**Hand-over note: servo motor for machine tool feed axes**

I visited a motor maker that supplies builders of machining centres. They want a brushless AC servo motor with built-in position feedback and no brake. They will build 10,000 a year on their own lines. They wind motors and have press and casting tools, but a wound stator can't go back to the machine shop, and final assembly is done by fitters with hand tools.

**Duty**
- 5.9 N m continuous at standstill, 18 N m peak for accelerating, 0.9 kW at 2,000 rpm.
- A pulley or gear pulls with 686 N across the shaft, anywhere on its taper. Bearings should last 20,000 h at full speed.
- Cogging under 3% of the continuous torque, because it shows on finished surfaces.
- Workshop air up to 40 C, coolant splash and oil mist: IP55.

**Must fit**
- Machine face: 130 mm square flange, pilot 110 h7 and 5 high, four 9 mm holes on a 145 circle for M8 socket screws put in from the motor's side.
- Shaft end: 58 mm long, 1:10 taper from 16 mm over 28 mm, Woodruff key 5 x 6.5, thread M10 x 1.25.
- Amplifier: three-phase, 200 V supply, eight poles, 7 A continuous and 20 A peak. It needs a contact that opens on overheating.
- Controller: 5 V supply; 2,500 cycles a turn in quadrature and an index, as RS-422 pairs; a four-bit rotor position code.
- Cable sockets: MS3102A18-10P for power and MS3102A20-29P for signals, both facing up.

**Room and handling**
- At most 320 mm behind the machine face and 110 mm above the shaft's axis, without the plugs. Elsewhere the body stays within the flange's outline.
- At most 17 kg, lifted by an M8 eyebolt.
- The feedback unit must be exchangeable with the motor on the machine.

**Design reasoning**

**What the axis asks of the shaft**

I start with the pull on the taper, because it sets the bearings. The worst place is the taper's small end, 46 mm in front of the machine face. With bearing centres 15.5 and 213 mm behind that face, the front bearing carries 686 x (61.5 + 197.5) / 197.5 = 900 N, and about 920 N with its share of the rotor's weight. A 6205 is rated at 14 kN, so its basic life is (14,000 / 920)^3 = 3,500 million turns, or 29,000 h at 2,000 rpm. The rear bearing carries under 250 N, and a 6204, rated at 12.7 kN, is ample.

The shaft is C45, turned and ground. Where the taper runs into its flare it is 16.3 mm across, and the pull bends it there with 686 N x 31 mm = 21 N m, or 50 MPa. Peak torque adds 21 MPa of shear. The key seat, with a shorter lever but less steel, sees about as much bending. The shear is higher there, about 32 MPa. Doubled for the notch, bending and shear together come to about 145 MPa, under 60% of the 250 MPa or so that C45 stands in lasting rotation. Taken as 29 mm thick between the bearings, the shaft bows by about 0.015 mm, which the air gap doesn't notice.

**Iron out to the skin**

The flange gives me 130 mm across. The usual layout is a stator pressed into a housing tube. A 4 mm tube would leave 5 mm of iron behind the slots where I can have 9, and would raise the flux density there 1.8 times. It also adds a joint that heat has to cross. So the stack is the outer wall, clamped between two brackets by four long M5 bolts. The price is 230 sheet edges to seal, with varnish, sealant and paint.

The stack is an octagon, 128 mm across flats. Its flats leave 2 mm beside the 13 mm heads of the mounting screws, or about 1.5 mm where the brackets' draft widens them, and its corners have room for the tie bolts on a 129 mm circle. Tightened to 5 kN each, the bolts hold 20,000 N x 0.1 x 0.06 m = 120 N m by friction, against 18 N m.

The air gap is 0.5 mm, and everything between rotor and stator adds to its error. I would like to bore the bearing seats after bolting up, but a wound stator can't return to the machine shop. Dowels therefore locate the brackets, with their holes placed within 0.03 mm. I estimate the gap to be off by 0.07 mm, and by 0.22 at the very worst, which still leaves the rotor free.

At 10,000 a year, a progressive die for the 0.5 mm sheets and die-casting tools for the A380 brackets are justified. The castings need draft, so the rear bracket grows to 129.2 mm at its parting line, which runs through the power socket's pad. That is just within the flange.

**Torque from ferrite**

Neodymium magnets would make a shorter motor, but they need protection from rust and lose resistance to demagnetising as they warm. I have 320 mm of length, so I try ferrite. Glued to the rotor's surface, it can't give more than its own 0.45 T. Stood on edge between the poles, two faces of 19.5 mm feed each pole, whose share of the rim is 31 mm. That gathers the flux by up to 1.26 times before leakage. I choose this spoke rotor, with 16 magnets in two rows and a stack of 115 mm. Continuous torque then asks for 5.9 / (2 x pi x 0.0395^2 x 0.115) = 5.2 kPa of shear at the rotor's surface, modest for a closed motor.

Sheets directly on a steel shaft would short the magnets through it. I leave 2 mm of air round the shaft's waist. Eight rods carry the torque to two stainless end plates, which are shrunk on the shaft. The front one is also keyed, to set the poles' angle.

The stator has 24 slots and 12 coils of 28 turns. Three 0.71 mm wires side by side make 1.19 mm2, so 6 A is 5 A/mm2. Each phase has about 45 m of wire, 0.84 ohm when hot, and loses 3 x 6^2 x 0.84 = 91 W in all. I estimate 1 N m an ampere with warm magnets, which puts peak torque at 18 A.

With 24 slots, cogging repeats every 15 degrees. Slab magnets can't follow a skewed core, so I set the rotor's rear half 7.5 degrees on from the front half, and the main ripple of one cancels that of the other. One sheet serves both halves, because its rod holes lie beside the poles' middles and it is turned over for the rear.

**Getting the rotor in and reading its angle**

The front bearing is the fixed one. It goes in from outside through the 78 mm seal seat and is held by a shoulder and a snap ring; a second ring holds the shaft in it. The rear bearing slides against a wave washer and takes up heat growth and the stack's tolerance of 0.25 mm each way. If it sat directly in the rear bracket, its 47 mm seat would stop the 79 mm rotor. I put it in a flanged sleeve with an 82 mm spigot, so that the finished, balanced rotor enters from behind.

For the feedback, a resolver would need a converter to give 2,500 cycles. A chromed glass disc gives them directly, at a pitch of 2 x pi x 23.5 / 2,500 = 0.059 mm. Its mask must stand 0.4 mm away. On the motor's own shaft, the stack's tolerance alone would use more than half of that gap. So the disc has its own spindle, two small preloaded bearings and a die-cast base, driven through an Oldham coupling that floats 0.75 mm each way. The unit is held by four screws in slotted ears. Key, slots and a flat bring the code within 2.4 degrees of the poles, and the ears turn 2.8 each way to set the zero.

**Wires, water and the order of work**

Power leads of 2 mm2 run from the coil ends to the socket on the rear bracket, with a bow of slack for soldering. Earth goes to a screw in that bracket, and a spring pin and the stack's weld seams take it on to the sheets. A thermostat that opens at 130 C lies on the rear coil ends. Its leads pass a grommet to the encoder board, so a single 14-way harness runs to the signal socket in the moulded PBT cap.

A sprung nitrile lip seals the shaft. Flat gaskets lie under both sockets, and foam under the cap is squeezed from 2 to 1.3 mm, set by brass limiters.

The fitters bolt up brackets and wound stack, fit the front bearing, slide in the rotor, close the sleeve and press in the seal. Power socket, coupling, encoder and cap follow. To change the encoder on the machine, they take off four cap screws, two plugs and four encoder screws, then set the new unit's zero.

**Against the brief**

- **Torque and current:** 5.9 N m at 6 A and 18 N m at 18 A are within the amplifier's limits by estimate, to be tested. Peak torque holds only to about 1,600 rpm on a 200 V supply. From there to 2,000 rpm the 18 N m is missed, and the last part of a hard acceleration is weaker. Fewer turns, which the model doesn't have, would carry it to 2,000 rpm, but at about 18 x 2,000 / 1,600 = 22.5 A, over the amplifier's 20 A; before release I have to ask the buyer whether the axis needs all 18 N m above 1,600 rpm.
- **0.9 kW at 2,000 rpm:** this needs 4.3 N m, below the standstill rating. Winding temperature in 40 C air is to be tested.
- **Cogging:** estimated at 0.11 N m cold, under 2%; to be tested.
- **Pull and bearing life:** met, with 29,000 h by rating against 20,000, and the shaft at under 60% of its fatigue strength. Grease life is to be tested.
- **IP55:** to be tested. The painted stack is the weak spot.
- **Room:** met, with 289 mm behind the face, 98.9 mm above the axis and 129.2 mm across the body.
- **Mass:** met at 15 kg, lifted by two M8 eyebolts. A single one in the flange's top edge would stand only 6.5 mm behind the machine face, and its 20 mm collar would overhang that face by 3.5 mm. The motor's centre of mass would be some 90 mm behind it, so the motor would hang at about 45 degrees with its shaft up. Each bracket therefore has a boss on top with an M8 thread, 32 and 167 mm behind the machine face. The centre of mass lies about midway, and the motor hangs level from a two-legged sling until its flange is bolted on. Both eyebolts then come out, because on bosses deep enough for their threads they reach 84 + 36 = 120 mm above the axis, where 110 is allowed. They go back in before the motor is taken off.
- **Machine face, shaft end and cable sockets:** met as given. The flange is 130 mm square, with a pilot 110 h7 and 5 high and four 9 mm holes on a 145 circle. The shaft end is 58 mm long, with a 1:10 taper from 16 mm over 28 mm, a 5 x 6.5 key and an M10 x 1.25 thread. The MS3102A18-10P and MS3102A20-29P face up.
- **Signals and overheat contact:** the contact, the disc's tracks and the wiring are provided as asked. The encoder board's light sensors and RS-422 drivers aren't in the model yet and must be added before release; signal quality is to be tested.
- **Feedback exchange:** met, as long as the axis is free to turn while the zero is set.

Two trade-offs remain. The 24 x 78 x 7 seal is a special, not a stock size. The air gap depends on dowel holes instead of a final cut.

design.py (build123d, millimetres) builds the pieces and their assembly, and ends with product, the parts list, where each made piece names the folder of its shop programs. Its other words: bodies: what moves as one, the first standing still; joins: how the copies of a body hold; joints: a tree, each at 0 in the pose drawn; cables: drawn only; order: each copy with the way it comes from, and how far; show: about six seconds of the product at work; stands: false if it is held, hung or bolted down; mounted: what a wall, door or bench holds; part_of: the larger machine; in_place: wound, tied or threaded where it sits; carries: the load of its use; yearly: how many are made in a year; spec: the ratings, loads, sizes and flows of such a product; drives: what moves each axis; tolerances: datums, sizes and fits that matter, by piece. Part 1 of 3:

FILE: design.py
"""Brushless AC servo motor: 130 mm flange, taper shaft, 8 poles, 5.9 N m, 2,000 rpm, optical pulse coder.

The motor's own frame has Z along the shaft, counted from the flange face toward the cap, and Y up.
"""

from math import atan2, cos, degrees as in_degrees, radians, sin, sqrt, tan

from build123d import *


# ---- Flange: the usual servo face, 130 square, pilot 110 h7, four holes on a 145 circle
FLANGE, FLANGE_CORNERS, FLANGE_T = 130, 165, 10
FLANGE_CHAMFER, FLANGE_ROUND = 1.2, 2.5
PILOT_D, PILOT_H = 110, 5
MOUNT_CIRCLE, MOUNT_D = 145, 9
EYE_D, EYE_SEAT_D, EYE_SEAT_Y = 8, 21, 84  # M8 in a boss on each bracket, for a DIN 580 eyebolt; so high, the rear one's ring clears the power receptacle
EYE_THREAD, EYE_DEPTH = 15.5, 17.5
STOCK = 0.5  # on the machined faces of the castings
LEAD_IN, BLEND = 0.5, 1

# ---- Body: the stack is the outer wall, between two die-cast brackets
BODY, BODY_CORNER = 128, 3
SHEET_T, SHEETS = 0.5, 230
STACK_FRONT = 42
STACK_L = SHEETS * SHEET_T
STACK_REAR = STACK_FRONT + STACK_L
EYE_FRONT_Z, EYE_REAR_Z, EYE_FOOT = STACK_FRONT - 10, STACK_REAR + 10, BODY / 2 - 2
REAR_PARTING, REAR_END = 199, 224
BODY_DRAFT, OUTER_DRAFT, CORE_DRAFT = 0.8, 1.5, 2
REAR_WAIST = BODY + 2 * (REAR_PARTING - STACK_REAR) * tan(radians(BODY_DRAFT))
COIL_ROOM_D, ROOM_DRAFT = 121, 1
CORNER_CIRCLE = 129  # tie bolts, dowels and cap screws stand in the octagon's corners
TIE_ANGLE, DOWEL_ANGLE = 67.5, 22.5
TIE_D, TIE_L, TIE_HOLE, TIE_SEAT_D, TIE_SEAT_Z = 5, 200, 5.5, 9, 6.5
TIE_THREAD, TIE_ROLLED = 12, 22  # lengths of thread in the rear bracket and on the bolt
DOWEL_D, DOWEL_L, DOWEL_DEPTH, DOWEL_HOLE = 4, 16, 8, 4.05
NOTCH_D, NOTCH_CIRCLE, NOTCH_Z = 16, 138, 209
LABEL, LABEL_T, LABEL_Z = 50, 0.1, 126

# ---- Front bearing and seal
SEAL_BORE, SEAL_D, SEAL_W = 24, 78, 7
SEAL_SEAT_Z = 2.5
SEAL_GROOVE, SEAL_RIDGES, SEAL_DIMPLES = (31, 40), (57, 72), (50, 64)
FRONT_BEARING, FRONT_BEARING_Z = (25, 52, 15), 8  # 6205
FRONT_SHOULDER_Z = FRONT_BEARING_Z + FRONT_BEARING[2]
FRONT_HUB_D, FRONT_HUB_BORE, FRONT_HUB_END = 62, 46, 27
FRONT_WALL, RIBS, RIB_W, RIB_TOP = 5, 8, 3, 13
POCKET_DEPTH, POCKET_RIM, MOUNT_SEAT_D, FLUTE_R, FLUTE_DEPTH = 6, 3, 17, 9, 0.8
FRONT_BORE_RING = (55, 2, 2.15, 4.7, 6.7)  # DIN 472 52 x 2: groove diameter, thickness, groove width, ring width, depth of the lugs
FRONT_SHAFT_RING = (23.9, 1.2, 1.3, 3, 4.4)  # DIN 471 25 x 1.2

# ---- Rear wall, bearing sleeve and bearing
REAR_WALL, REAR_BOSS_D, REAR_BOSS_Z = 5, 8, 215
SLEEVE_SPIGOT, SLEEVE_D, SLEEVE_T, SLEEVE_WALL = 82, 100, 6, 4.5
SLEEVE_END, SLEEVE_FRONT = REAR_END + SLEEVE_T, 204
SLEEVE_CIRCLE, SLEEVE_ANGLE, CODER_ANGLE = 91, 22.5, 67.5
REAR_BEARING, REAR_BEARING_Z = (20, 47, 14), 206  # 6204
REAR_BEARING_END = REAR_BEARING_Z + REAR_BEARING[2]
WAVE_ROOM, WAVE_PRESS = 2, 0.3
WAVE = (40, 46, 0.5, 4, WAVE_ROOM)  # bore, diameter, thickness, waves, fitted height
SLIP, SPIGOT_PLAY = 0.02, 0.03  # play of the floating bearing and the coder's pilot; of the sleeve's spigot
M4_CLEAR = 4.5
LONG_M4, MIDDLE_M4, SHORT_M4, BALANCE_M4, SHORT_M3 = 16, 12, 10, 6, 10
PLAIN_WASHER, LOCK_WASHER = (4.3, 9, 0.8), (4.3, 8, 0.5)  # ISO 7089 and DIN 6798 A, for M4
EARTH_R, EARTH_ANGLE, EARTH_Z, EARTH_BOSS_D = 52, 157.5, 214, 10
LUG_T = 0.8
EARTH_PIN_ANGLE = DOWEL_ANGLE + 90  # a spring pin in a free corner bites into the stack and the rear bracket
GROMMET_R, GROMMET_D, GROMMET_BORE, GROMMET_LIP = 47, 6, 3.2, 8.4

# ---- Stator slots and winding
STATOR_BORE, SLOTS, TOOTH_W = 80, 24, 6
SLOT_MOUTH, SLOT_TOP, SLOT_BOTTOM, SLOT_CORNER = 2, 42, 55, 1
SLOT_ANGLE = 360 / SLOTS
LINER_T, LINER_PAST = 0.35, 2
WEDGE_T, WEDGE_LAP, WEDGE_CORNER = 0.35, 3.5, 0.7  # its legs lie inside the liner, so that 3 mm of film part wire and tooth
COILS, COIL_SPAN, TURNS = 12, 3, 28
COIL_INNER_R, COIL_OUTER_R, COIL_W, COIL_ROUND = 45.5, 53.5, 4.7, 2
COIL_FOOT, COIL_END = 9, 25
PAPER_T, PAPER_LAP, PAPER_START, PAPER_ARC = 0.25, 2, 24, 28  # between the coil ends of two phases; degrees along a coil end
LACINGS, LACING_D = 6, 0.8
THERMOSTAT, THERMOSTAT_ANGLE = (14, 5, 3), 142.5
SPLICE_D, SPLICE_L, SPLICE_ANGLE = 5, 14, 322.5

# ---- Spoke rotor
# The core's rear half stands half a slot pitch on from its front half, so that the cogging of the one cancels that of the other.
# Both have the same sheet: its rod holes lie beside the poles' middles, and it is turned over for the rear half.
POLES, AIR_GAP, POLE_R = 8, 0.5, 23  # the gap widens toward the poles' edges, for a sine voltage
POLE_SHIFT, HALF_SHEETS = SLOT_ANGLE / 4, SHEETS // 2
ROTOR_D, ROTOR_BORE = STATOR_BORE - 2 * AIR_GAP, 33
ROTOR_FLATS = (ROTOR_D - 2 * POLE_R) * cos(radians(180 / POLES)) + 2 * POLE_R
MAGNET_L, MAGNET_W, MAGNET_T = 57, 19.5, 13
MAGNET_R, MAGNET_PLAY, MAGNET_LIP = 17.5, 0.2, 2
ROD_D, ROD_CIRCLE, ROD_ANGLE, ROD_HOLE, BOND_GAP = 5, 64, 180 / POLES, 5.05, 0.02
PLATE_D, PLATE_T, PLATE_SHRINK = 76, 6, 0.05
FRONT_PLATE_BORE, REAR_PLATE_BORE = 31, 30  # stepped: the front plate passes the rear seat freely
BALANCE_ANGLES = (135, 270)  # of the balancing screws in the front and the rear plate; they differ from rotor to rotor
ROTOR_KEY, ROTOR_KEY_L, ROTOR_KEY_CLEAR = 5, 12, 0.5  # DIN 6885 A 5 x 5 x 12; it ends short of the first sheet, so that the core stops on the collar
ROTOR_KEY_Z = STACK_FRONT - ROTOR_KEY_CLEAR - ROTOR_KEY_L / 2
ROTOR_KEY_FLOOR, PLATE_KEYWAY = FRONT_PLATE_BORE / 2 - 3, FRONT_PLATE_BORE / 2 + 2.3
KEY_LEAN = 22

# ---- Shaft: the usual servo shaft end, taper 1:10 from 16 with a Woodruff key and M10 x 1.25
SHAFT_OUT, THREAD_L, THREAD_D, THREAD_PITCH = 58, 12, 10, 1.25
TAPER_D, TAPER_L, TAPER = 16, 28, 1 / 10
TAPER_START = THREAD_L - SHAFT_OUT
TAPER_END = TAPER_START + TAPER_L
FLARE_START, FLARE_END, FLARE_R = -15, -5.5, 18
RELIEF_D, RELIEF_W = 8.2, 2.5
KEY_W, KEY_H, KEY_D, KEY_Z, KEY_DEPTH = 5, 6.5, 16, -32, 4.5  # DIN 6888 5 x 6.5
KEY_FLOOR = (TAPER_D + (KEY_Z - TAPER_END) * TAPER) / 2 - KEY_DEPTH
NUT_FLATS, NUT_H = 17, 8
WASHER = (10.2, 18.1, 2.2)  # DIN 127 B10
JOURNAL_FIT, JOURNAL_FRONT = 0.01, 4  # k5
FRONT_SEAT_D, REAR_SEAT_D = FRONT_PLATE_BORE + PLATE_SHRINK, REAR_PLATE_BORE + PLATE_SHRINK
WAIST_D, COLLAR_D, COLLAR_L, REAR_NECK_D = 29, 35, 5, 26
TAIL_D, TAIL_END = 18, 226.5
CENTRE_D = 4

# ---- Pulse coder
COUPLING_D, COUPLING_T, COUPLING_FLOAT = 18, 3, 0.75  # the float on each side takes up the stack's and the shaft's lengths
TONGUE, TONGUE_H, TONGUE_SLIT = 4, 5.8, 1
LEAF_T, LEAF_RELIEF, LEAF_GRIP = 1.1, 0.1, 0.12
COUPLING_Z, DRIVE_SLOT_DEPTH = TAIL_END + COUPLING_FLOAT, 6
CODER_PILOT_D, CODER_PILOT_H, CODER_CHAMBER_D = 36, 3, 23
CODER_D, CODER_WALL, CODER_FLOOR, CODER_HUB_D, CODER_HUB_BORE = 80, 2.5, 4.5, 28, 19
CODER_PARTING = SLEEVE_END + 2
EAR_W, EAR_SLOT = 17, 8.5
# The rear bearing sits on a rib in the hub; a wave washer on the rib's other side pushes the front one away, and so loads both with 25 N.
CODER_BEARING, CODER_FRONT_Z, CODER_REAR_Z = (12, 21, 5), 240, 254  # 6801
CODER_WAVE = (17, 20.5, 0.25, 3, 1)
CODER_RIB_Z, CODER_CHAMBER_END = CODER_FRONT_Z + CODER_BEARING[2] + CODER_WAVE[4], CODER_FRONT_Z - 1.5
SPINDLE_RING = (11.5, 1, 1.1, 1.8, 3.3)  # DIN 471 12 x 1
SPINDLE_FRONT, SPINDLE_SHOULDER = COUPLING_Z + COUPLING_T + COUPLING_FLOAT, CODER_REAR_Z + CODER_BEARING[2]
SPINDLE_FRONT_D, SPINDLE_REAR_D, SPINDLE_WAIST_D = CODER_BEARING[0] - 0.01, CODER_BEARING[0] + 0.005, CODER_BEARING[0] - 0.4  # g5 and k5
SPINDLE_COLLAR_D, SPINDLE_FLANGE_D, SPINDLE_FLANGE_T = 14.5, 20, 2
DISC_D, DISC_BORE, DISC_Z, GLASS_T = 60, 12, 262, 1.5
DISC_FLAT, DISC_PLAY, FLAT_RELIEF = 4.5, 0.1, 0.3  # the flat clocks the disc's tracks to the spindle's slot; the play lets it be centred
# The light's way: lamp, lens, mask, disc, sensors
TRACK_R, MASK_GAP = 23.5, 0.4
MASK, MASK_Z, MASK_PLAY, MASK_DEPTH = (18, 15), DISC_Z - MASK_GAP - GLASS_T, 0.15, 1
MASK_EDGE, MASK_CUTS, POCKET_CORNERS = 8 - TRACK_R, (1.8, 3.5), (2.5, 5)  # the corners differ, so that it goes in one way only
TOWER_W, TOWER_TOP, WELL_RUN = 23, MASK_Z + MASK_DEPTH, 5.5
LENS_D, LENS_R, LENS_T, LENS_FOCUS, LENS_STOP, LENS_Z = 15, 11.8, 5.25, 12, 13.4, 253.5  # the focus lies so far before its flat face
LENS_SEAT_D = LENS_D + 0.05
LAMP, LAMP_FLANGE, LAMP_DIE = (4.7, 3.6), (5.4, 0.3), 1  # TO-46: diameter and height of can and flange; height of the emitter
LAMP_Z, LAMP_WEB, LAMP_WAY = LENS_Z - LENS_FOCUS - LAMP_DIE, 3, 4
# Each sensor's radius and its place across. A and B each have two, in opposite phase and on a diagonal of one track,
# so that a mask that lies a little off or askew weakens them but doesn't shift the one against the other.
SENSORS = {"C8": (18.5, 0), "C4": (19.5, -3.5), "LIGHT": (20.5, 3.5),
           "A": (TRACK_R - 1, -1.75), "B": (TRACK_R - 1, 1.75), "NB": (TRACK_R + 1, -1.75), "NA": (TRACK_R + 1, 1.75),
           "Z": (26.7, 3.5), "C2": (27.7, -3.5), "C1": (28.7, 0)}
BOARD_D, BOARD_T, BOARD_Z, BOARD_CIRCLE, BOARD_HOLE = 78, 1.6, 267, 70, 3.2
BOARD_BOSS_D, BOARD_THREAD, BOARD_DEPTH = 7, 9.5, 12
PLUG_PITCH, SOCKET_W, SOCKET_H, PLUG_H = 2, 3.7, 6, 8  # Molex Micro-Latch
SIGNAL_PLUG, LAMP_PLUG, THERMOSTAT_PLUG = (14, 0, 26), (2, 0, -32.5), (3, 27, 10)  # ways, x, y; no two can be mixed up

# ---- Cap and gaskets
GASKET_T, GASKET_SQUEEZE = 1, 0.15
GASKET_FITTED = GASKET_T - GASKET_SQUEEZE
FOAM_T, FOAM_FITTED, LIMITER_D, LIMITER_BORE = 2, 1.3, 6, 4.3
CAP_FRONT, CAP_PARTING, CAP_END = REAR_END + FOAM_FITTED, 232, 289
LIMITER_L = CAP_PARTING - REAR_END
CAP_FLATS, CAP_CORNER, CAP_ROUND, CAP_DRAFT = 110, 7, 4, 1.5
CAP_WALL, CAP_THREAD, CAP_DEPTH = 3, 10, 13
INSERT_D, INSERT_L, INSERT_HOLE_DEPTH = 4, 6, 16

# ---- Receptacles to MIL-DTL-5015: MS3102A18-10P (1 1/8-18) and MS3102A20-29P (1 1/4-18)
POWER = dict(z=REAR_PARTING, top=76, flange=35, holes=27, thread=28.6, mouth=24, barrel=25, way=27, pin=2.4, pin_h=13)
SIGNAL = dict(z=252, top=71, flange=38, holes=29.4, thread=31.8, mouth=27, barrel=28, way=32, pin=1.6, pin_h=8)
SHELL_T, SHELL_H, SHELL_NOSE, SHELL_BACK, SHELL_CORNER, SHELL_HOLE = 3, 19, 3, 9, 4, 3.1
SHELL_PITCH, SHELL_TURNS = 25.4 / 18, 10
INSERT_FACE, CUP_L, BARREL_PLAY = 6.5, 6, 0.5
PAD_THREAD, PAD_DEPTH = 7.5, 10

TAP_DRILL = {3: 2.5, 4: 3.3, 5: 4.2, 8: 6.8}
PITCH = {3: 0.5, 4: 0.7, 5: 0.8, 8: 1.25, THREAD_D: THREAD_PITCH}
DRILL_POINT = 140
ON_FLOOR = (Align.CENTER, Align.CENTER, Align.MIN)


# ======================================================================== Sketches and features


def slope(degrees):
    return tan(radians(degrees))


def polar(radius, degrees):
    return radius * cos(radians(degrees)), radius * sin(radians(degrees))


def ring_of(circle, start, count=4):
    """Evenly spaced places on a circle of that diameter."""
    return [polar(circle / 2, start + 360 / count * k) for k in range(count)]


def square_of(side):
    return ring_of(side * sqrt(2), 45)


def level(z):
    return Plane.XY.offset(z)


def pad_face(size):
    """The top of a receptacle's pad, facing up."""
    return Plane(origin=(0, size["top"], size["z"]), x_dir=(1, 0, 0), z_dir=(0, 1, 0))


def outline(*corners):
    """A polygon from (x, y) corners; a third number rounds that corner."""
    with BuildSketch() as sketch:
        points = [c[:2] for c in corners]
        area = sum(a[0] * b[1] - a[1] * b[0] for a, b in zip(points, points[1:] + points[:1]))
        Polygon(*(points if area > 0 else points[::-1]), align=None)
        for x, y, radius in (c for c in corners if len(c) == 3):
            fillet(sketch.vertices().sort_by_distance((x, y, 0))[0], radius)
    return sketch.sketch


def section(*corners):
    """A half section from (radius, z) corners, to be revolved about Z."""
    return Plane.XZ * outline(*corners)


def octagon(flats, corner=BODY_CORNER):
    with BuildSketch() as sketch:
        RegularPolygon(flats / 2, 8, major_radius=False, rotation=22.5)
        fillet(sketch.vertices(), corner)
    return sketch.sketch


def on_circle(sketch, radius):
    """A sketch's corners at that distance from its origin."""
    return sketch.vertices().filter_by(lambda v: abs(Vector(v).length - radius) < 0.01)


def blind_hole(d, depth, thread=0, thread_depth=0):
    """A drilled hole down from z = 0, with its point and its thread, which is drawn plain."""
    mouth = [(thread / 2, 0), (thread / 2, -thread_depth), (d / 2, -thread_depth)] if thread else [(d / 2, 0)]
    with BuildPart() as hole:
        revolve(section((0, 0), *mouth, (d / 2, -depth), (0, -depth - d / 2 / slope(DRILL_POINT / 2))), Axis.Z)
    return hole.part


def tapped_hole(d, thread_depth, depth):
    return blind_hole(TAP_DRILL[d], depth, d, thread_depth)


def dowel_hole():
    return blind_hole(DOWEL_D, DOWEL_DEPTH + 1)


def slot_half_width(radius):
    """Teeth have parallel sides, so the slots widen outward."""
    return radius * slope(SLOT_ANGLE / 2) - TOOTH_W / 2 / cos(radians(SLOT_ANGLE / 2))


def mirrored(corners):
    """Corners above the X axis, followed by their images below it."""
    return [*corners, *((c[0], -c[1], *c[2:]) for c in corners[::-1])]


# ======================================================================== Brackets and sleeve


def eye_face(z):
    """The seat of an eyebolt's collar, facing up."""
    return Plane(origin=(0, EYE_SEAT_Y, z), x_dir=(1, 0, 0), z_dir=(0, 1, 0))


def eye_boss(z):
    """A slide forms it and cores its hole; its edge is milled off with the joint face."""
    height = EYE_SEAT_Y - EYE_FOOT
    with BuildPart() as boss:
        with Locations(eye_face(z).offset(-height)):
            Cone(EYE_SEAT_D / 2 + height * slope(OUTER_DRAFT), EYE_SEAT_D / 2, height, align=ON_FLOOR)
        with BuildSketch(eye_face(z)):
            Circle(TAP_DRILL[EYE_D] / 2 - 0.2)
        extrude(amount=-EYE_DEPTH, taper=CORE_DRAFT, mode=Mode.SUBTRACT)
    return boss.part


def front_rib(foot):
    """From the bearing's hub to the wall, along X"""
    crest = RIB_W / 2
    root = crest + (RIB_TOP - foot) * slope(CORE_DRAFT)
    with BuildPart() as rib:
        with BuildSketch(Plane.YZ.offset(FRONT_HUB_D / 2 - 1)):
            add(outline((-root, foot), (root, foot), (crest, RIB_TOP, 1.2), (-crest, RIB_TOP, 1.2)))
        extrude(amount=(COIL_ROOM_D - FRONT_HUB_D) / 2 + 2)
    return rib.part


def flange_pockets(body):
    """They even out the wall in the flange's back, on either side of each mounting screw's seat"""
    with BuildPart() as pockets:
        with BuildSketch() as corners:
            Rectangle(FLANGE - 2 * POCKET_RIM, FLANGE - 2 * POCKET_RIM)
            Circle(FLANGE_CORNERS / 2 - POCKET_RIM, mode=Mode.INTERSECT)
            add(octagon(body + 0.2), mode=Mode.SUBTRACT)
            with Locations(*ring_of(MOUNT_CIRCLE, 45)):
                Circle(MOUNT_SEAT_D / 2, mode=Mode.SUBTRACT)
            fillet(corners.vertices(), 1)
        extrude(amount=POCKET_DEPTH, taper=CORE_DRAFT)
        fillet(pockets.edges().group_by(Axis.Z)[-1], 0.6)
    return pockets.part


def cast_front_bracket():
    """The die casting, parted behind the flange's chamfer."""
    room = COIL_ROOM_D / 2
    pilot, seal, bearing, hub = PILOT_D / 2, SEAL_D / 2, FRONT_BEARING[1] / 2, FRONT_HUB_D / 2
    draft, end, face = slope(CORE_DRAFT), STACK_FRONT + STOCK, -PILOT_H - STOCK
    floor, web, hub_foot = FRONT_WALL - PILOT_H, FRONT_WALL - 1, SEAL_SEAT_Z + FRONT_WALL
    with BuildPart() as bracket:
        with BuildSketch(level(FLANGE_CHAMFER)) as plate:
            Rectangle(FLANGE, FLANGE)
            Circle(FLANGE_CORNERS / 2, mode=Mode.INTERSECT)
            fillet(plate.vertices(), BODY_CORNER)
        extrude(amount=FLANGE_T - FLANGE_CHAMFER, taper=OUTER_DRAFT)
        fillet(bracket.faces().sort_by(Axis.Z)[-1].edges(), FLANGE_ROUND)
        extrude(plate.sketch, -FLANGE_CHAMFER - STOCK, taper=45)
        # The chamfer stops at the tie bolts, so that their seats keep a wall.
        with BuildSketch(level(FLANGE_CHAMFER)):
            with Locations(*ring_of(CORNER_CIRCLE, TIE_ANGLE)):
                Circle(TIE_SEAT_D / 2 + 0.85)
        extrude(amount=-FLANGE_CHAMFER - STOCK, taper=CORE_DRAFT)
        revolve(section((0, face), (pilot + STOCK, face), (pilot + STOCK + PILOT_H * draft, -STOCK, 0.8), (pilot + 3, -STOCK),
                        (pilot + 3, 0), (0, 0)), Axis.Z)
        root = FLANGE_T / 2
        foot = BODY + 2 * (STACK_FRONT - root) * slope(BODY_DRAFT)
        extrude(level(root) * octagon(foot), end - root, taper=BODY_DRAFT)
        with Locations(Plane.YX.offset(-FLANGE_T)):
            add(flange_pockets(foot), mode=Mode.SUBTRACT)
        # Room for the coil ends, cored to an even wall round the pilot and the seal
        revolve(section((room, end), (room - (end - web) * slope(ROOM_DRAFT), web, 1), (pilot - FRONT_WALL + 1, web, 1.5),
                        (pilot - FRONT_WALL + 0.5, floor, 1.5), (seal + FRONT_WALL - 0.5, floor, 1.5), (seal + FRONT_WALL - 1, hub_foot, 2),
                        (hub + 1, hub_foot, 2), (hub, FRONT_HUB_END, 2), (0, FRONT_HUB_END), (0, end)), Axis.Z, mode=Mode.SUBTRACT)
        # Flutes thin the corners that hold no tie bolt
        with Locations(*((x, y, web + 0.5) for x, y in ring_of(2 * (room + FLUTE_DEPTH - FLUTE_R), DOWEL_ANGLE))):
            Cone(FLUTE_R - (end - web) * slope(BODY_DRAFT), FLUTE_R, end - web, align=ON_FLOOR, mode=Mode.SUBTRACT)
        with PolarLocations(0, RIBS):
            add(front_rib(floor - 0.2))
        fillet(bracket.edges(Select.NEW), 0.8)
        add(eye_boss(EYE_FRONT_Z))
        # Bosses behind the tie bolts' seats
        with BuildSketch(level(web - 0.2)):
            with Locations(*ring_of(CORNER_CIRCLE - TIE_SEAT_D / 2, TIE_ANGLE)):
                Circle(TIE_SEAT_D / 2)
        extrude(amount=FLANGE_T - web - 1, taper=CORE_DRAFT)
        # Cored seats and mounting holes
        revolve(section((0, face), (seal - STOCK, face), (seal - STOCK - SEAL_W * draft, SEAL_SEAT_Z - STOCK, 0.8), (bearing - 0.3, SEAL_SEAT_Z - STOCK),
                        (bearing - 0.9, FRONT_SHOULDER_Z - STOCK, 0.8), (FRONT_HUB_BORE / 2, FRONT_SHOULDER_Z - STOCK),
                        (FRONT_HUB_BORE / 2 - 0.2, FRONT_HUB_END), (0, FRONT_HUB_END)), Axis.Z, mode=Mode.SUBTRACT)
        with Locations(*((x, y, -STOCK) for x, y in ring_of(MOUNT_CIRCLE, 45))):
            Cone(MOUNT_D / 2 - 0.8, MOUNT_D / 2 - 0.3, FLANGE_T + STOCK, align=ON_FLOOR, mode=Mode.SUBTRACT)
        with BuildSketch(level(-STOCK)):
            with Locations(*ring_of(CORNER_CIRCLE, TIE_ANGLE)):
                Circle(TIE_SEAT_D / 2 - 2 * STOCK)
        extrude(amount=TIE_SEAT_Z, taper=CORE_DRAFT, mode=Mode.SUBTRACT)
    return bracket.part


def front_bore():
    """(radius, z) along the turned bore: seal seat, H7 bearing seat."""
    seal, bearing = SEAL_D / 2, FRONT_BEARING[1] / 2
    return [(seal + LEAD_IN, -PILOT_H), (seal, LEAD_IN - PILOT_H), (seal, SEAL_SEAT_Z), (bearing + LEAD_IN, SEAL_SEAT_Z),
            (bearing, SEAL_SEAT_Z + LEAD_IN), (bearing, FRONT_SHOULDER_Z)]


def make_front_bracket():
    pilot, groove, _, groove_w = PILOT_D / 2, *FRONT_BORE_RING[:3]
    with BuildPart() as bracket:
        add(cast_front_bracket())
        revolve(section((0, -PILOT_H), (pilot - LEAD_IN, -PILOT_H), (pilot, LEAD_IN - PILOT_H), (pilot, 0), (FLANGE, 0), (FLANGE, STACK_FRONT), (0, STACK_FRONT)),
                Axis.Z, mode=Mode.INTERSECT)
        revolve(section((0, -PILOT_H), *front_bore(), (0, FRONT_SHOULDER_Z)), Axis.Z, mode=Mode.SUBTRACT)
        with Locations((0, 0, FRONT_BEARING_Z - groove_w)):
            Cylinder(groove / 2, groove_w, align=ON_FLOOR, mode=Mode.SUBTRACT)
        with Locations(Plane.YX):
            with Locations(*ring_of(MOUNT_CIRCLE, 45)):
                Hole(MOUNT_D / 2)
        with Locations(*ring_of(CORNER_CIRCLE, TIE_ANGLE)):
            Cylinder(TIE_HOLE / 2, STACK_FRONT, align=ON_FLOOR, mode=Mode.SUBTRACT)
            Cylinder(TIE_SEAT_D / 2, TIE_SEAT_Z, align=ON_FLOOR, mode=Mode.SUBTRACT)
        with Locations(*((x, y, STACK_FRONT) for x, y in ring_of(CORNER_CIRCLE, DOWEL_ANGLE, 2))):
            add(dowel_hole(), mode=Mode.SUBTRACT)
        with Locations(eye_face(EYE_FRONT_Z)):
            add(tapped_hole(EYE_D, EYE_THREAD, EYE_DEPTH), mode=Mode.SUBTRACT)
    return bracket.part


def power_way():
    """The cored way for the power receptacle and its leads, down through the pad."""
    mouth, depth = POWER["way"] / 2, POWER["top"] - COIL_ROOM_D / 2 + 7
    with BuildPart() as way:
        with Locations(pad_face(POWER).offset(STOCK - depth)):
            Cone(mouth - depth * slope(CORE_DRAFT), mouth, depth, rotation=(0, 0, 90), align=ON_FLOOR)
    return way.part


def cast_rear_bracket():
    """The die casting, parted through the pad; a slide cores the pad."""
    room, bore, draft = COIL_ROOM_D / 2, SLEEVE_SPIGOT / 2, slope(ROOM_DRAFT)
    front, end, wall = STACK_REAR - STOCK, REAR_END + STOCK, REAR_END - REAR_WALL
    waist = level(REAR_PARTING) * octagon(REAR_WAIST)
    half, crest = POWER["flange"] / 2, POWER["flange"] / 2 * (1 + slope(OUTER_DRAFT))
    with BuildPart() as bracket:
        extrude(waist, front - REAR_PARTING, taper=BODY_DRAFT)
        extrude(waist, end - REAR_PARTING, taper=OUTER_DRAFT)
        pad = outline((-crest, 0), *((x, y, SHELL_CORNER) for x, y in ((-half, -half), (half, -half))), (crest, 0),
                      *((x, y, SHELL_CORNER) for x, y in ((half, half), (-half, half))))
        extrude(pad_face(POWER).offset(STOCK) * pad, room - POWER["top"])
        fillet(bracket.edges(Select.NEW), BLEND)
        revolve(section((0, front), (room, front), (room - (wall - front) * draft, wall, 2), (0, wall)), Axis.Z, mode=Mode.SUBTRACT)
        # Bosses for the sleeve's screws and the earth screw
        with BuildSketch(level(wall)):
            with Locations(*ring_of(SLEEVE_CIRCLE, SLEEVE_ANGLE)):
                Circle(REAR_BOSS_D / 2)
        extrude(amount=REAR_BOSS_Z - wall, taper=2 * CORE_DRAFT)
        fillet(bracket.edges().filter_by_position(Axis.Z, wall, wall).filter_by(lambda edge: edge.radius < REAR_BOSS_D), 0.8)
        with BuildSketch(level(wall)):
            with Locations(polar(EARTH_R, EARTH_ANGLE)):
                SlotCenterPoint((0, 0), polar(EARTH_BOSS_D / 4, EARTH_ANGLE), EARTH_BOSS_D)
        extrude(amount=EARTH_Z - wall, taper=2 * CORE_DRAFT)
        revolve(section((0, REAR_BOSS_Z), (bore - STOCK - 0.3, REAR_BOSS_Z), (bore - 0.4, end), (0, end)), Axis.Z, mode=Mode.SUBTRACT)
        # Corner notches, in line with the tie bolts
        with BuildSketch(level(end)):
            with Locations(*ring_of(NOTCH_CIRCLE, TIE_ANGLE)):
                Circle(NOTCH_D / 2)
        extrude(amount=NOTCH_Z - end, taper=CORE_DRAFT, mode=Mode.SUBTRACT)
        with BuildSketch(level(end)):
            with Locations(*ring_of(CORNER_CIRCLE, DOWEL_ANGLE)):
                Circle(TAP_DRILL[4] / 2 - 0.05)
        extrude(amount=-CAP_THREAD, taper=CORE_DRAFT, mode=Mode.SUBTRACT)
        # The eyebolt's boss, and a web to the pad, where the die would need a thin blade
        add(eye_boss(EYE_REAR_Z))
        with BuildSketch(eye_face(EYE_REAR_Z + 7).offset(EYE_FOOT - EYE_SEAT_Y)):
            Rectangle(EYE_D + 5, 9, align=(Align.CENTER, Align.MAX))
        extrude(amount=POWER["top"] - 1 - EYE_FOOT, taper=OUTER_DRAFT)
        add(power_way(), mode=Mode.SUBTRACT)
    return bracket.part


def make_rear_bracket():
    bore = SLEEVE_SPIGOT / 2
    with BuildPart() as bracket:
        add(cast_rear_bracket())
        with Locations((0, 0, STACK_REAR)):
            Box(2 * FLANGE, 2 * FLANGE, REAR_END - STACK_REAR, align=ON_FLOOR, mode=Mode.INTERSECT)
        with Locations(pad_face(POWER)):
            Box(POWER["flange"] + 2, POWER["flange"] + 2, 2 * STOCK, align=ON_FLOOR, mode=Mode.SUBTRACT)
        revolve(section((0, REAR_BOSS_Z), (bore, REAR_BOSS_Z), (bore, REAR_END - LEAD_IN), (bore + LEAD_IN, REAR_END), (0, REAR_END)), Axis.Z, mode=Mode.SUBTRACT)
        # The tie bolts' threads run out into the notches
        with Locations(*(Location((x, y, STACK_REAR), (180, 0, 0)) for x, y in ring_of(CORNER_CIRCLE, TIE_ANGLE))):
            add(blind_hole(TIE_HOLE, NOTCH_Z - TIE_THREAD - STACK_REAR), mode=Mode.SUBTRACT)
            Hole(TIE_D / 2, NOTCH_Z - STACK_REAR)
        with Locations(*(Location((x, y, STACK_REAR), (180, 0, 0)) for x, y in (*ring_of(CORNER_CIRCLE, DOWEL_ANGLE, 2), polar(CORNER_CIRCLE / 2, EARTH_PIN_ANGLE)))):
            add(dowel_hole(), mode=Mode.SUBTRACT)
        with Locations(level(REAR_END)):
            with Locations(*ring_of(CORNER_CIRCLE, DOWEL_ANGLE)):
                add(tapped_hole(4, CAP_THREAD, CAP_DEPTH), mode=Mode.SUBTRACT)
            with Locations(*ring_of(SLEEVE_CIRCLE, SLEEVE_ANGLE)):
                Hole(4 / 2, REAR_END - REAR_BOSS_Z)
            with Locations(polar(EARTH_R, EARTH_ANGLE)):
                Hole(4 / 2, REAR_END - EARTH_Z)
            with Locations((0, GROMMET_R)):
                Hole(GROMMET_D / 2, REAR_WALL)
        with Locations(pad_face(POWER)):
            with Locations(*square_of(POWER["holes"])):
                add(tapped_hole(3, PAD_THREAD, PAD_DEPTH), mode=Mode.SUBTRACT)
        with Locations(eye_face(EYE_REAR_Z)):
            add(tapped_hole(EYE_D, EYE_THREAD, EYE_DEPTH), mode=Mode.SUBTRACT)
    return bracket.part


def cast_bearing_sleeve():
    """The die casting, parted at the flange's front face"""
    rim, spigot, bearing, bore = SLEEVE_D / 2, SLEEVE_SPIGOT / 2, REAR_BEARING[1] / 2, CODER_PILOT_D / 2
    seat, back, nose, lip = REAR_END - STOCK, SLEEVE_END + STOCK, SLEEVE_FRONT - STOCK, REAR_END - REAR_WALL
    shoulder = REAR_BEARING_END + WAVE_ROOM - STOCK
    with BuildPart() as sleeve:
        revolve(section((bore - 0.8, back), (rim + 0.4, back), (rim + 0.7, seat), (spigot + 0.7, seat, 0.8), (spigot + 0.4, lip),
                        (spigot - SLEEVE_WALL + 0.5, lip, 1), (spigot - SLEEVE_WALL, REAR_END + 1, 1.5), (bearing + SLEEVE_WALL + 0.7, REAR_END + 1, 1.5),
                        (bearing + SLEEVE_WALL, nose), (bearing - 0.3, nose), (bearing - 0.9, shoulder, 0.8), (bore - 0.4, shoulder)), Axis.Z)
        # Notch for the thermostat's grommet
        with BuildSketch(level(back)):
            with Locations((0, GROMMET_R + GROMMET_LIP / 2)):
                SlotCenterToCenter(GROMMET_LIP, GROMMET_LIP + 1.6, rotation=90)
        extrude(amount=seat - back, taper=CORE_DRAFT, mode=Mode.SUBTRACT)
    return sleeve.part


def sleeve_outside():
    spigot, lip = (SLEEVE_SPIGOT - SPIGOT_PLAY) / 2, REAR_END - REAR_WALL
    return [(spigot - LEAD_IN, lip), (spigot, lip + LEAD_IN), (spigot, REAR_END), (SLEEVE_D / 2, REAR_END)]


def sleeve_bore():
    bearing, bore, shoulder = (REAR_BEARING[1] + SLIP) / 2, CODER_PILOT_D / 2, REAR_BEARING_END + WAVE_ROOM
    return [(bearing + LEAD_IN, SLEEVE_FRONT), (bearing, SLEEVE_FRONT + LEAD_IN), (bearing, shoulder), (bore, shoulder),
            (bore, SLEEVE_END - LEAD_IN), (bore + LEAD_IN, SLEEVE_END)]


def make_bearing_sleeve():
    outside = sleeve_outside()
    with BuildPart() as sleeve:
        add(cast_bearing_sleeve())
        revolve(section(*sleeve_bore()[::-1], (outside[0][0], SLEEVE_FRONT), *outside, (SLEEVE_D / 2, SLEEVE_END)), Axis.Z, mode=Mode.INTERSECT)
        with Locations(level(SLEEVE_END)):
            with Locations(*ring_of(SLEEVE_CIRCLE, SLEEVE_ANGLE)):
                Hole(M4_CLEAR / 2, SLEEVE_T)
            with Locations(*ring_of(SLEEVE_CIRCLE, CODER_ANGLE)):
                Hole(4 / 2, SLEEVE_T)
    return sleeve.part


# ======================================================================== Stator


def stator_slot():
    """Corners of the half-closed slot on the X axis, from inside the bore"""
    return mirrored([(STATOR_BORE / 2 - 1, SLOT_MOUTH / 2), (SLOT_TOP, SLOT_MOUTH / 2), (SLOT_TOP, slot_half_width(SLOT_TOP)),
                     (SLOT_BOTTOM, slot_half_width(SLOT_BOTTOM), SLOT_CORNER)])


def make_stator_sheet():
    slot = outline(*stator_slot())
    with BuildPart() as sheet:
        with BuildSketch():
            add(octagon(BODY))
            Circle(STATOR_BORE / 2, mode=Mode.SUBTRACT)
            with PolarLocations(0, SLOTS):
                add(slot, mode=Mode.SUBTRACT)
            with Locations(*ring_of(CORNER_CIRCLE, TIE_ANGLE)):
                Circle(TIE_HOLE / 2, mode=Mode.SUBTRACT)
            with Locations(*ring_of(CORNER_CIRCLE, DOWEL_ANGLE)):
                Circle(DOWEL_HOLE / 2, mode=Mode.SUBTRACT)
        extrude(amount=SHEET_T)
    return sheet.part


def slot_side(radius, inset):
    """A point on the slot's side, set in from the tooth."""
    return radius, slot_half_width(radius) - inset / cos(radians(SLOT_ANGLE / 2))


def liner_face(inset):
    """The slot from the tooth tips to its bottom, set in from its sides and bottom."""
    return mirrored([slot_side(SLOT_TOP, inset), (*slot_side(SLOT_BOTTOM - inset, inset), SLOT_CORNER - inset)])


def wedge_face(inset):
    """The liner's inside from the wedge's legs to the tooth tips, set in from both."""
    return mirrored([slot_side(SLOT_TOP + WEDGE_LAP, LINER_T + inset), (*slot_side(SLOT_TOP + inset, LINER_T + inset), WEDGE_CORNER - inset)])


def make_trough(face, t):
    with BuildPart() as trough:
        with BuildSketch(level(-LINER_PAST)):
            add(outline(*face(0)))
            add(outline(*face(t)), mode=Mode.SUBTRACT)
        extrude(amount=STACK_L + 2 * LINER_PAST)
    return trough.part


def make_slot_liner():
    """A polyester trough"""
    return make_trough(liner_face, LINER_T)


def make_slot_wedge():
    """A smaller trough that shuts the slot behind the tooth tips, and laps the liner"""
    return make_trough(wedge_face, WEDGE_T)


def coil_path(share):
    """The middle of a coil end, which climbs from the inner to the outer layer over three slots."""
    return polar(COIL_INNER_R + share * (COIL_OUTER_R - COIL_INNER_R), share * COIL_SPAN * SLOT_ANGLE)


def make_coil():
    """Its turns of three 0.71 mm wires are drawn as one bundle"""
    lined = LINER_T + 0.15
    side = outline(*mirrored([slot_side(SLOT_TOP + WEDGE_T + 0.15, lined + WEDGE_T), slot_side(SLOT_BOTTOM - lined, lined)]))
    neck, neck_z = outline(*mirrored([(-1.6, 1.4), (1.6, 1.6)])), STACK_L / 2 + COIL_FOOT - PAPER_LAP
    with BuildPart() as coil:
        with BuildSketch(level(STACK_L / 2 + COIL_FOOT)):
            with BuildLine():
                path = ThreePointArc(coil_path(0), coil_path(0.5), coil_path(1))
            SlotArc(path, COIL_W)
        extrude(amount=COIL_END - COIL_FOOT)
        fillet(coil.faces().sort_by(Axis.Z)[-1].edges(), COIL_ROUND)
        for radius, angle in ((COIL_INNER_R, 0), (COIL_OUTER_R, COIL_SPAN * SLOT_ANGLE)):
            turn, straight = Rot(Z=angle), STACK_L / 2 + LINER_PAST + 0.5
            extrude(turn * side, straight)
            loft([turn * Pos(Z=straight) * side, turn * Pos(radius, 0, neck_z) * neck], ruled=True)
            extrude(turn * Pos(radius, 0, neck_z) * neck, PAPER_LAP)
        mirror(about=Plane.XY)
    return coil.part


COIL_ARC = Edge.make_three_point_arc(coil_path(0), coil_path(0.5), coil_path(1))
PAPER_R, PAPER_H = COIL_ARC.radius - COIL_W / 2, COIL_END - COIL_FOOT + PAPER_LAP


def make_phase_paper():
    """A length of tape on a coil end's inner flank."""
    with BuildPart() as paper:
        revolve(section((PAPER_R - PAPER_T, 0), (PAPER_R, 0), (PAPER_R, PAPER_H), (PAPER_R - PAPER_T, PAPER_H)), Axis.Z, PAPER_ARC)
    return paper.part


def make_lacing():
    """A turn of cord round the coil ends, between two coil sides"""
    inner, outer = COIL_INNER_R - COIL_W / 2, COIL_OUTER_R + COIL_W / 2
    with BuildPart() as lacing:
        with BuildSketch(Plane.XZ):
            with Locations(((inner + outer) / 2, (COIL_FOOT + COIL_END) / 2)):
                RectangleRounded(outer - inner + 2 * LACING_D, COIL_END - COIL_FOOT + 2 * LACING_D, 2 * LACING_D)
                RectangleRounded(outer - inner, COIL_END - COIL_FOOT, LACING_D, mode=Mode.SUBTRACT)
        extrude(amount=LACING_D, both=True)
    return lacing.part


def make_thermostat():
    """Bimetal switch in an insulating sleeve"""
    length, width, height = THERMOSTAT
    with BuildPart() as switch:
        Box(width, length, height, align=ON_FLOOR)
        fillet(switch.edges().filter_by(Axis.Y), 1)
    return switch.part


def make_star_splice():
    """Insulated closed-end splice on the three phases' inner ends"""
    with BuildPart() as splice:
        with BuildSketch(Plane.XZ):
            RectangleRounded(SPLICE_D, SPLICE_D, 1.5, align=(Align.CENTER, Align.MIN))
        extrude(amount=SPLICE_L / 2, both=True)
    return splice.part


# ======================================================================== Rotor


def shaft_front():
    """(radius, z) from the tip to the flare, and from the flare to the collar."""
    thread, journal, seat, collar = THREAD_D / 2, (FRONT_BEARING[0] + JOURNAL_FIT) / 2, FRONT_SEAT_D / 2, COLLAR_D / 2
    small, collar_z = (TAPER_D - TAPER_L * TAPER) / 2, STACK_FRONT - PLATE_T - COLLAR_L
    nose = [(thread - 1, -SHAFT_OUT), (thread, 1 - SHAFT_OUT), (thread, TAPER_START), (small, TAPER_START),
            (small + (FLARE_START - TAPER_START) * TAPER / 2, FLARE_START)]
    rest = [(SEAL_BORE / 2 - LEAD_IN, FLARE_END), (SEAL_BORE / 2, FLARE_END + 1), (SEAL_BORE / 2, JOURNAL_FRONT), (journal, JOURNAL_FRONT + 1),
            (journal, FRONT_SHOULDER_Z), (seat, FRONT_SHOULDER_Z), (seat, collar_z - collar + seat), (collar, collar_z)]
    return nose, rest


def shaft_rear():
    """(radius, z) from the slotted tail to the collar"""
    tail, journal, neck, waist = TAIL_D / 2, (REAR_BEARING[0] + JOURNAL_FIT) / 2, REAR_NECK_D / 2, WAIST_D / 2
    rear, front, seat_end = REAR_SEAT_D / 2, FRONT_SEAT_D / 2, STACK_REAR + PLATE_T - LEAD_IN
    return [(tail - LEAD_IN, TAIL_END), (tail, TAIL_END - LEAD_IN), (tail, REAR_BEARING_END + 2), (journal, REAR_BEARING_END),
            (journal, REAR_BEARING_Z), (neck, REAR_BEARING_Z), (neck, seat_end + 6), (rear, seat_end), (rear, STACK_REAR - 2), (waist, STACK_REAR - 4),
            (waist, STACK_FRONT + 4), (front, STACK_FRONT), (front, STACK_FRONT - PLATE_T), (COLLAR_D / 2, STACK_FRONT - PLATE_T)]


def make_shaft():
    nose, rest = shaft_front()
    groove, _, groove_w = FRONT_SHAFT_RING[:3]
    centre = CENTRE_D / 2
    with BuildPart() as shaft:
        with BuildSketch(Plane.XZ):
            with BuildLine():
                Polyline(*rest, *shaft_rear()[::-1], (centre, TAIL_END), (0, TAIL_END - centre / slope(30)),
                         (0, centre / slope(30) - SHAFT_OUT), (centre, -SHAFT_OUT), *nose)
                RadiusArc(nose[-1], rest[0], FLARE_R)
            make_face()
        revolve(axis=Axis.Z)
        for d, end, width in ((RELIEF_D, TAPER_START, RELIEF_W), (groove, FRONT_BEARING_Z, groove_w)):
            revolve(section((d / 2, end), (COLLAR_D, end), (COLLAR_D, end - width), (d / 2, end - width)), Axis.Z, mode=Mode.SUBTRACT)
        # Woodruff key seat and the coupling's slot, in one plane
        with BuildSketch(Plane.YZ):
            with Locations((KEY_FLOOR + KEY_D / 2, KEY_Z)):
                Circle(KEY_D / 2)
        extrude(amount=KEY_W / 2, both=True, mode=Mode.SUBTRACT)
        with Locations((0, 0, TAIL_END - DRIVE_SLOT_DEPTH)):
            Box(TONGUE, 2 * TAIL_D, DRIVE_SLOT_DEPTH, align=ON_FLOOR, mode=Mode.SUBTRACT)
        # Keyway for the front end plate, which clocks the poles to that slot
        with BuildSketch(Plane.YZ.offset(ROTOR_KEY_FLOOR)):
            with Locations((0, ROTOR_KEY_Z)):
                SlotOverall(ROTOR_KEY_L, ROTOR_KEY, rotation=90)
        extrude(amount=COLLAR_D / 2, mode=Mode.SUBTRACT)
    return shaft.part


def magnet_window():
    """Corners of a magnet's window on the X axis, open to the rim between two lips"""
    half, end, lip = (MAGNET_T + MAGNET_PLAY) / 2, MAGNET_R + MAGNET_W + MAGNET_PLAY, MAGNET_T / 2 - MAGNET_LIP
    return mirrored([(MAGNET_R, half), (end, half), (end, lip), (ROTOR_D / 2 + 1, lip)])


def make_rotor_sheet():
    """Eight crowned poles on thin necks, which saturate, and a ring that stays clear of the shaft"""
    window = outline(*magnet_window())
    with BuildPart() as sheet:
        with BuildSketch():
            add(octagon(ROTOR_FLATS, POLE_R))
            Circle(ROTOR_BORE / 2, mode=Mode.SUBTRACT)
            with PolarLocations(0, POLES):
                add(window, mode=Mode.SUBTRACT)
            with Locations(*ring_of(ROD_CIRCLE, ROD_ANGLE + POLE_SHIFT, POLES)):
                Circle(ROD_HOLE / 2, mode=Mode.SUBTRACT)
        extrude(amount=SHEET_T)
    return sheet.part


def make_magnet():
    """Magnetised across its thickness."""
    with BuildPart() as magnet:
        with Locations((MAGNET_R + MAGNET_W / 2, 0, 0)):
            Box(MAGNET_W, MAGNET_T, MAGNET_L, align=ON_FLOOR)
        chamfer(magnet.edges().filter_by(Axis.Z), 0.3)
    return magnet.part


def make_rotor_rod():
    """Bonded into the sheets and both end plates"""
    with BuildPart() as rod:
        Cylinder((ROD_D - BOND_GAP) / 2, STACK_L + 2 * PLATE_T, align=ON_FLOOR)
        chamfer(rod.edges().filter_by(GeomType.CIRCLE), LEAD_IN)
    return rod.part


def make_end_plate(bore):
    """Non-magnetic, and shrunk on the shaft: it carries the torque from the rods. Between them are tapped holes for balancing screws"""
    with BuildPart() as plate:
        revolve(section((bore / 2 + LEAD_IN, 0), (PLATE_D / 2, 0), (PLATE_D / 2, PLATE_T), (bore / 2, PLATE_T), (bore / 2, LEAD_IN)), Axis.Z)
        with Locations(*ring_of(ROD_CIRCLE, ROD_ANGLE, POLES)):
            Hole(ROD_D / 2)
        with Locations(*ring_of(ROD_CIRCLE, 0, POLES)):
            Hole(4 / 2)
    return plate.part


def make_front_end_plate():
    with BuildPart() as plate:
        add(make_end_plate(FRONT_PLATE_BORE))
        Box(PLATE_KEYWAY, ROTOR_KEY, PLATE_T, align=(Align.MIN, Align.CENTER, Align.MIN), mode=Mode.SUBTRACT)
    return plate.part


def make_rear_end_plate():
    return make_end_plate(REAR_PLATE_BORE)


def make_rotor_key():
    """Its round end leads it into the plate's keyway"""
    with BuildPart() as key:
        with BuildSketch(Plane.YZ):
            SlotOverall(ROTOR_KEY_L, ROTOR_KEY, rotation=90)
        extrude(amount=ROTOR_KEY)
    return key.part


def make_key():
    with BuildPart() as key:
        with BuildSketch(Plane.YZ):
            with Locations((KEY_D / 2, 0)):
                Circle(KEY_D / 2)
            Rectangle(KEY_H, KEY_D - 0.4, align=(Align.MIN, Align.CENTER), mode=Mode.INTERSECT)
        extrude(amount=KEY_W / 2, both=True)
    return key.part


def make_spring_washer():
    """A split ring whose ends bear on the shaft's shoulder and on the nut."""
    bore, d, t = WASHER
    rise, end, gap = THREAD_L - NUT_H - t, 80, 10
    climb = (360 - gap - 2 * end) / 360
    with BuildPart() as washer:
        for angle, z in ((-end, 0), (360 * climb, rise)):
            revolve(Rot(Z=angle) * section((bore / 2, z), (d / 2, z), (d / 2, z + t), (bore / 2, z + t)), Axis.Z, end)
        edges = [Edge.make_helix(rise / climb, rise, r) for r in (bore / 2, d / 2)]
        add(Solid.extrude(Face.make_surface_from_curves(*edges), (0, 0, t)))
    return washer.part


def make_shaft_nut():
    flat, corner = NUT_FLATS / 2, NUT_FLATS / 2 / cos(radians(30))
    bevel = (corner - flat) * slope(30)
    with BuildPart() as nut:
        with BuildSketch():
            RegularPolygon(flat, 6, major_radius=False)
        extrude(amount=NUT_H)
        revolve(section((THREAD_D / 2, 0), (flat - 0.2, 0), (corner + 0.2, bevel), (corner + 0.2, NUT_H - bevel), (flat - 0.2, NUT_H), (THREAD_D / 2, NUT_H)),
                Axis.Z, mode=Mode.INTERSECT)
    return nut.part


# ======================================================================== Bearings, rings and seal


def race(bore, d):
    """The radius of a bearing's inner ring, and the depth of its groove."""
    return round(bore + 0.32 * (d - bore), 1) / 2, 0.03 * (d - bore)


def make_inner_ring(bore, d, width):
    land, groove = race(bore, d)
    with BuildPart() as ring:
        revolve(section((bore / 2, 0), (land, 0), (land, 0.3 * width), (land - groove, 0.4 * width), (land - groove, 0.6 * width), (land, 0.7 * width),
                        (land, width), (bore / 2, width)), Axis.Z)
    return ring.part


def make_outer_ring(bore, d, width):
    """With both seals, and the balls as one band that runs in the inner ring's groove."""
    inner, groove = race(bore, d)
    inner, outer, sunk = inner + 0.04, d / 2, 0.3
    land = outer - 0.11 * (d - bore)
    with BuildPart() as ring:
        revolve(section((inner, sunk), (land, sunk), (land, 0), (outer - sunk, 0), (outer, sunk), (outer, width - sunk), (outer - sunk, width),
                        (land, width), (land, width - sunk), (inner, width - sunk), (inner, 0.7 * width), (inner - groove, 0.6 * width),
                        (inner - groove, 0.4 * width), (inner, 0.3 * width)), Axis.Z)
    return ring.part


def make_snap_ring(sizes, in_bore):
    """DIN 471 on a shaft or DIN 472 in a bore, as it sits in its groove"""
    groove, t, _, width, lug = sizes
    way, eye = -1 if in_bore else 1, 0.45 * lug
    eye_r, eye_angle = groove / 2 + way * (lug - eye), in_degrees(1.5 * eye / (groove / 2))
    with BuildPart() as ring:
        with BuildSketch():
            with Locations((-0.2 * way * width, 0)):
                free = Circle(groove / 2 + way * 0.8 * width, mode=Mode.PRIVATE)
            seated = Circle(groove / 2, mode=Mode.PRIVATE)
            add(seated if in_bore else free)
            add(free if in_bore else seated, mode=Mode.SUBTRACT)
            with Locations(polar(eye_r, eye_angle), polar(eye_r, -eye_angle)):
                Circle(eye)
                Circle(eye / 2, mode=Mode.SUBTRACT)
            with Locations((groove / 2, 0)):
                Rectangle(groove, eye, mode=Mode.SUBTRACT)
        extrude(amount=t)
    return ring.part


def make_wave_washer(bore, d, t, waves, room):
    """Drawn a little into the bearing and the shoulder that it presses apart"""
    swing = (room + WAVE_PRESS - t) / 2
    with BuildPart() as washer:
        edges = [Edge.make_spline([(*polar(size / 2, a), swing * (1 + cos(radians(waves * a)))) for a in range(0, 360, 15)], periodic=True) for size in (bore, d)]
        add(Solid.extrude(Face.make_surface_from_curves(*edges), (0, 0, t)))
    return washer.part


def make_oil_seal():
    """Rubber on a steel case, with a sprung lip and a dust lip; its face is at z = 0."""
    lip, rim = SEAL_BORE / 2, SEAL_D / 2
    boss, groove = (d / 2 for d in SEAL_GROOVE)
    with BuildPart() as seal:
        revolve(section((lip, 0.3), (boss, 0.3, 0.6), (boss + 0.5, 2.5), (groove - 0.5, 2.5), (groove, 0), (rim - LEAD_IN, 0), (rim, LEAD_IN), (rim, SEAL_W),
                        (rim - 2, SEAL_W), (rim - 2, 2.5), (groove + 1.5, 2.5), (groove + 1, 4), (lip + 2.5, 4), (lip + 3, 6.2), (lip + 1, 6.2),
                        (lip, 5), (lip + 0.8, 2), (lip, 1)), Axis.Z)
        for d in SEAL_RIDGES:
            Torus(d / 2, 0.45, mode=Mode.SUBTRACT)
        for d in SEAL_DIMPLES:
            with PolarLocations(d / 2, 8):
                Box(1.4, 3, 1.6, mode=Mode.SUBTRACT)
    return seal.part

# ======================================================================== Pulse coder


def coupling_tongue(length):
    """Along Y. A bead at the tip of a leaf presses the stiff half against its flank of the slot with about 10 N, so that there is no backlash."""
    flank, top = TONGUE / 2, TONGUE_H
    back, bead = flank - LEAF_RELIEF, flank + LEAF_GRIP
    root = back - LEAF_T
    stiff = [(-flank, 0), (root - TONGUE_SLIT, 0), (root - TONGUE_SLIT - 0.1, top), (0.3 - flank, top), (-flank, top - 0.9)]
    leaf = [(root, 0), (back, 0), (back, top - 1.8), (bead, top - 1), (bead, top - 0.8), (back - 0.1, top), (root + 0.1, top)]
    with BuildPart() as tongue:
        extrude(section(*stiff) + section(*leaf), length, both=True)
        Cone(length / 2, length / 2 - TONGUE_H * slope(CORE_DRAFT), TONGUE_H, align=ON_FLOOR, mode=Mode.INTERSECT)
    return tongue.part


def make_coupling():
    """Oldham cross: a disc with a tongue on each face, square to each other. It fits either way round"""
    with BuildPart() as coupling:
        with BuildSketch(level(COUPLING_T / 2)) as middle:
            Circle(COUPLING_D / 2)
        extrude(amount=COUPLING_T / 2, taper=1)
        extrude(middle.sketch, -COUPLING_T / 2, taper=1)
        add(coupling_tongue(COUPLING_D - 4), rotation=(180, 0, 0))
        with Locations((0, 0, COUPLING_T)):
            add(coupling_tongue(COUPLING_D - 4), rotation=(0, 0, 90))
    return coupling.part


def coder_hollow(radius, depth):
    """It leaves the board's bosses"""
    with BuildPart() as hollow:
        with BuildSketch() as mouth:
            Circle(radius)
            with Locations(*ring_of(BOARD_CIRCLE, 45)):
                Circle(BOARD_BOSS_D / 2, mode=Mode.SUBTRACT)
            fillet(on_circle(mouth, radius), 2)
        extrude(amount=depth, taper=OUTER_DRAFT)
    return hollow.part


def coder_tower(floor):
    """The bearings' hub, and the tower that carries lamp, lens and mask and runs into the wall"""
    spread = (TOWER_TOP - floor) * slope(OUTER_DRAFT)
    hub = CODER_HUB_D / 2 + spread
    with BuildPart() as tower:
        with BuildSketch(level(floor)) as foot:
            Circle(hub)
            with Locations((0, -TRACK_R - CODER_D / 2)):
                SlotCenterToCenter(CODER_D, TOWER_W + 2 * spread, rotation=90)
            Circle((CODER_D - CODER_WALL) / 2, mode=Mode.INTERSECT)
            fillet(on_circle(foot, hub).filter_by(lambda v: v.Y < -1), 1.5)
        extrude(amount=TOWER_TOP - floor, taper=OUTER_DRAFT)
    return tower.part


def lamp_well():
    """The tower is cored from both ends, about the lamp's axis and on toward the wall."""
    web, can = LAMP_Z + LAMP_FLANGE[1], LAMP[0] / 2 + 0.05
    width = LENS_STOP + 2 * (TOWER_TOP - LENS_Z) * slope(CORE_DRAFT)
    with BuildPart() as well:
        for mouth, bottom in ((SLEEVE_END - CODER_PILOT_H, web), (TOWER_TOP, web + LAMP_WEB)):
            with BuildSketch(level(mouth)):
                with Locations((0, -WELL_RUN / 2)):
                    SlotCenterToCenter(WELL_RUN, width, rotation=90)
            extrude(amount=bottom - mouth, taper=CORE_DRAFT)
        fillet(well.edges().filter_by_position(Axis.Z, web - 0.1, web + LAMP_WEB + 0.1), 1)
        with Locations((0, 0, web)):
            Cone(can, can + 0.15, LAMP_WEB, align=ON_FLOOR)
    return well.part


def cast_coder_base():
    """The die casting: a cup with a bearing hub, four slotted ears and the lamp's tower"""
    rim, bearing, throat = CODER_D / 2, CODER_BEARING[1] / 2, CODER_HUB_BORE / 2
    face, floor, top = SLEEVE_END - STOCK, SLEEVE_END + CODER_FLOOR, BOARD_Z + STOCK
    nose, pilot, chamber = SLEEVE_END - CODER_PILOT_H, CODER_PILOT_D / 2, CODER_CHAMBER_D / 2
    wall = rim - 0.2 - (top - floor) * slope(1)
    with BuildPart() as base:
        with BuildSketch(level(CODER_PARTING)) as foot:
            with PolarLocations(rim, 4, CODER_ANGLE):
                Rectangle(rim, EAR_W)
            Circle(SLEEVE_D / 2 + STOCK, mode=Mode.INTERSECT)
            Circle(rim)
            fillet(foot.vertices().filter_by(lambda v: abs(v.Y) > 0.01), 2)
        extrude(amount=floor - CODER_PARTING, taper=CORE_DRAFT)
        extrude(foot.sketch, face - CODER_PARTING, taper=CORE_DRAFT)
        revolve(section((0, nose), (pilot + STOCK, nose), (pilot + STOCK + 0.1, face, 0.6), (pilot + 2, face),
                        (pilot + 2, SLEEVE_END), (0, SLEEVE_END)), Axis.Z)
        with Locations((0, 0, floor)):
            Cone(rim - 0.2, wall, top - floor, align=ON_FLOOR)
        with Locations(Plane(origin=(0, 0, top), x_dir=(-1, 0, 0), z_dir=(0, 0, -1))):
            add(coder_hollow(wall - CODER_WALL, top - floor), mode=Mode.SUBTRACT)
        add(coder_tower(floor))
        fillet(base.edges(Select.NEW).filter_by(lambda edge: floor + 1 < edge.center().Z < TOWER_TOP - 1), 2)
        fillet(base.faces().filter_by_position(Axis.Z, floor - 0.1, floor + 0.1).sort_by(SortBy.AREA)[-1].edges(), 0.8)
        revolve(section((0, nose), (chamber + 0.3, nose), (chamber - 0.3, CODER_CHAMBER_END), (bearing - 0.3, CODER_CHAMBER_END + 1),
                        (bearing - 0.6, CODER_RIB_Z - STOCK), (throat - 0.6, CODER_RIB_Z - STOCK), (throat - 0.3, CODER_REAR_Z + STOCK),
                        (bearing - 0.6, CODER_REAR_Z + STOCK), (bearing - 0.3, TOWER_TOP), (0, TOWER_TOP)), Axis.Z, mode=Mode.SUBTRACT)
        with Locations((0, -TRACK_R)):
            add(lamp_well(), mode=Mode.SUBTRACT)
        # The lamp's leads leave through a channel
        with BuildSketch(level(face)):
            with Locations((0, -TRACK_R)):
                Rectangle(LAMP_WAY, rim / 2, align=(Align.CENTER, Align.MAX))
        extrude(amount=CODER_PARTING - face, taper=5, mode=Mode.SUBTRACT)
        with BuildSketch(level(floor)):
            with PolarLocations(SLEEVE_CIRCLE / 2, 4, CODER_ANGLE):
                SlotOverall(EAR_SLOT + 0.4, M4_CLEAR + 0.4, rotation=90)
        extrude(amount=face - floor, taper=CORE_DRAFT, mode=Mode.SUBTRACT)
    return base.part


def coder_pilot():
    pilot, nose = (CODER_PILOT_D - SLIP) / 2, SLEEVE_END - CODER_PILOT_H
    return [(pilot - LEAD_IN, nose), (pilot, nose + LEAD_IN), (pilot, SLEEVE_END)]
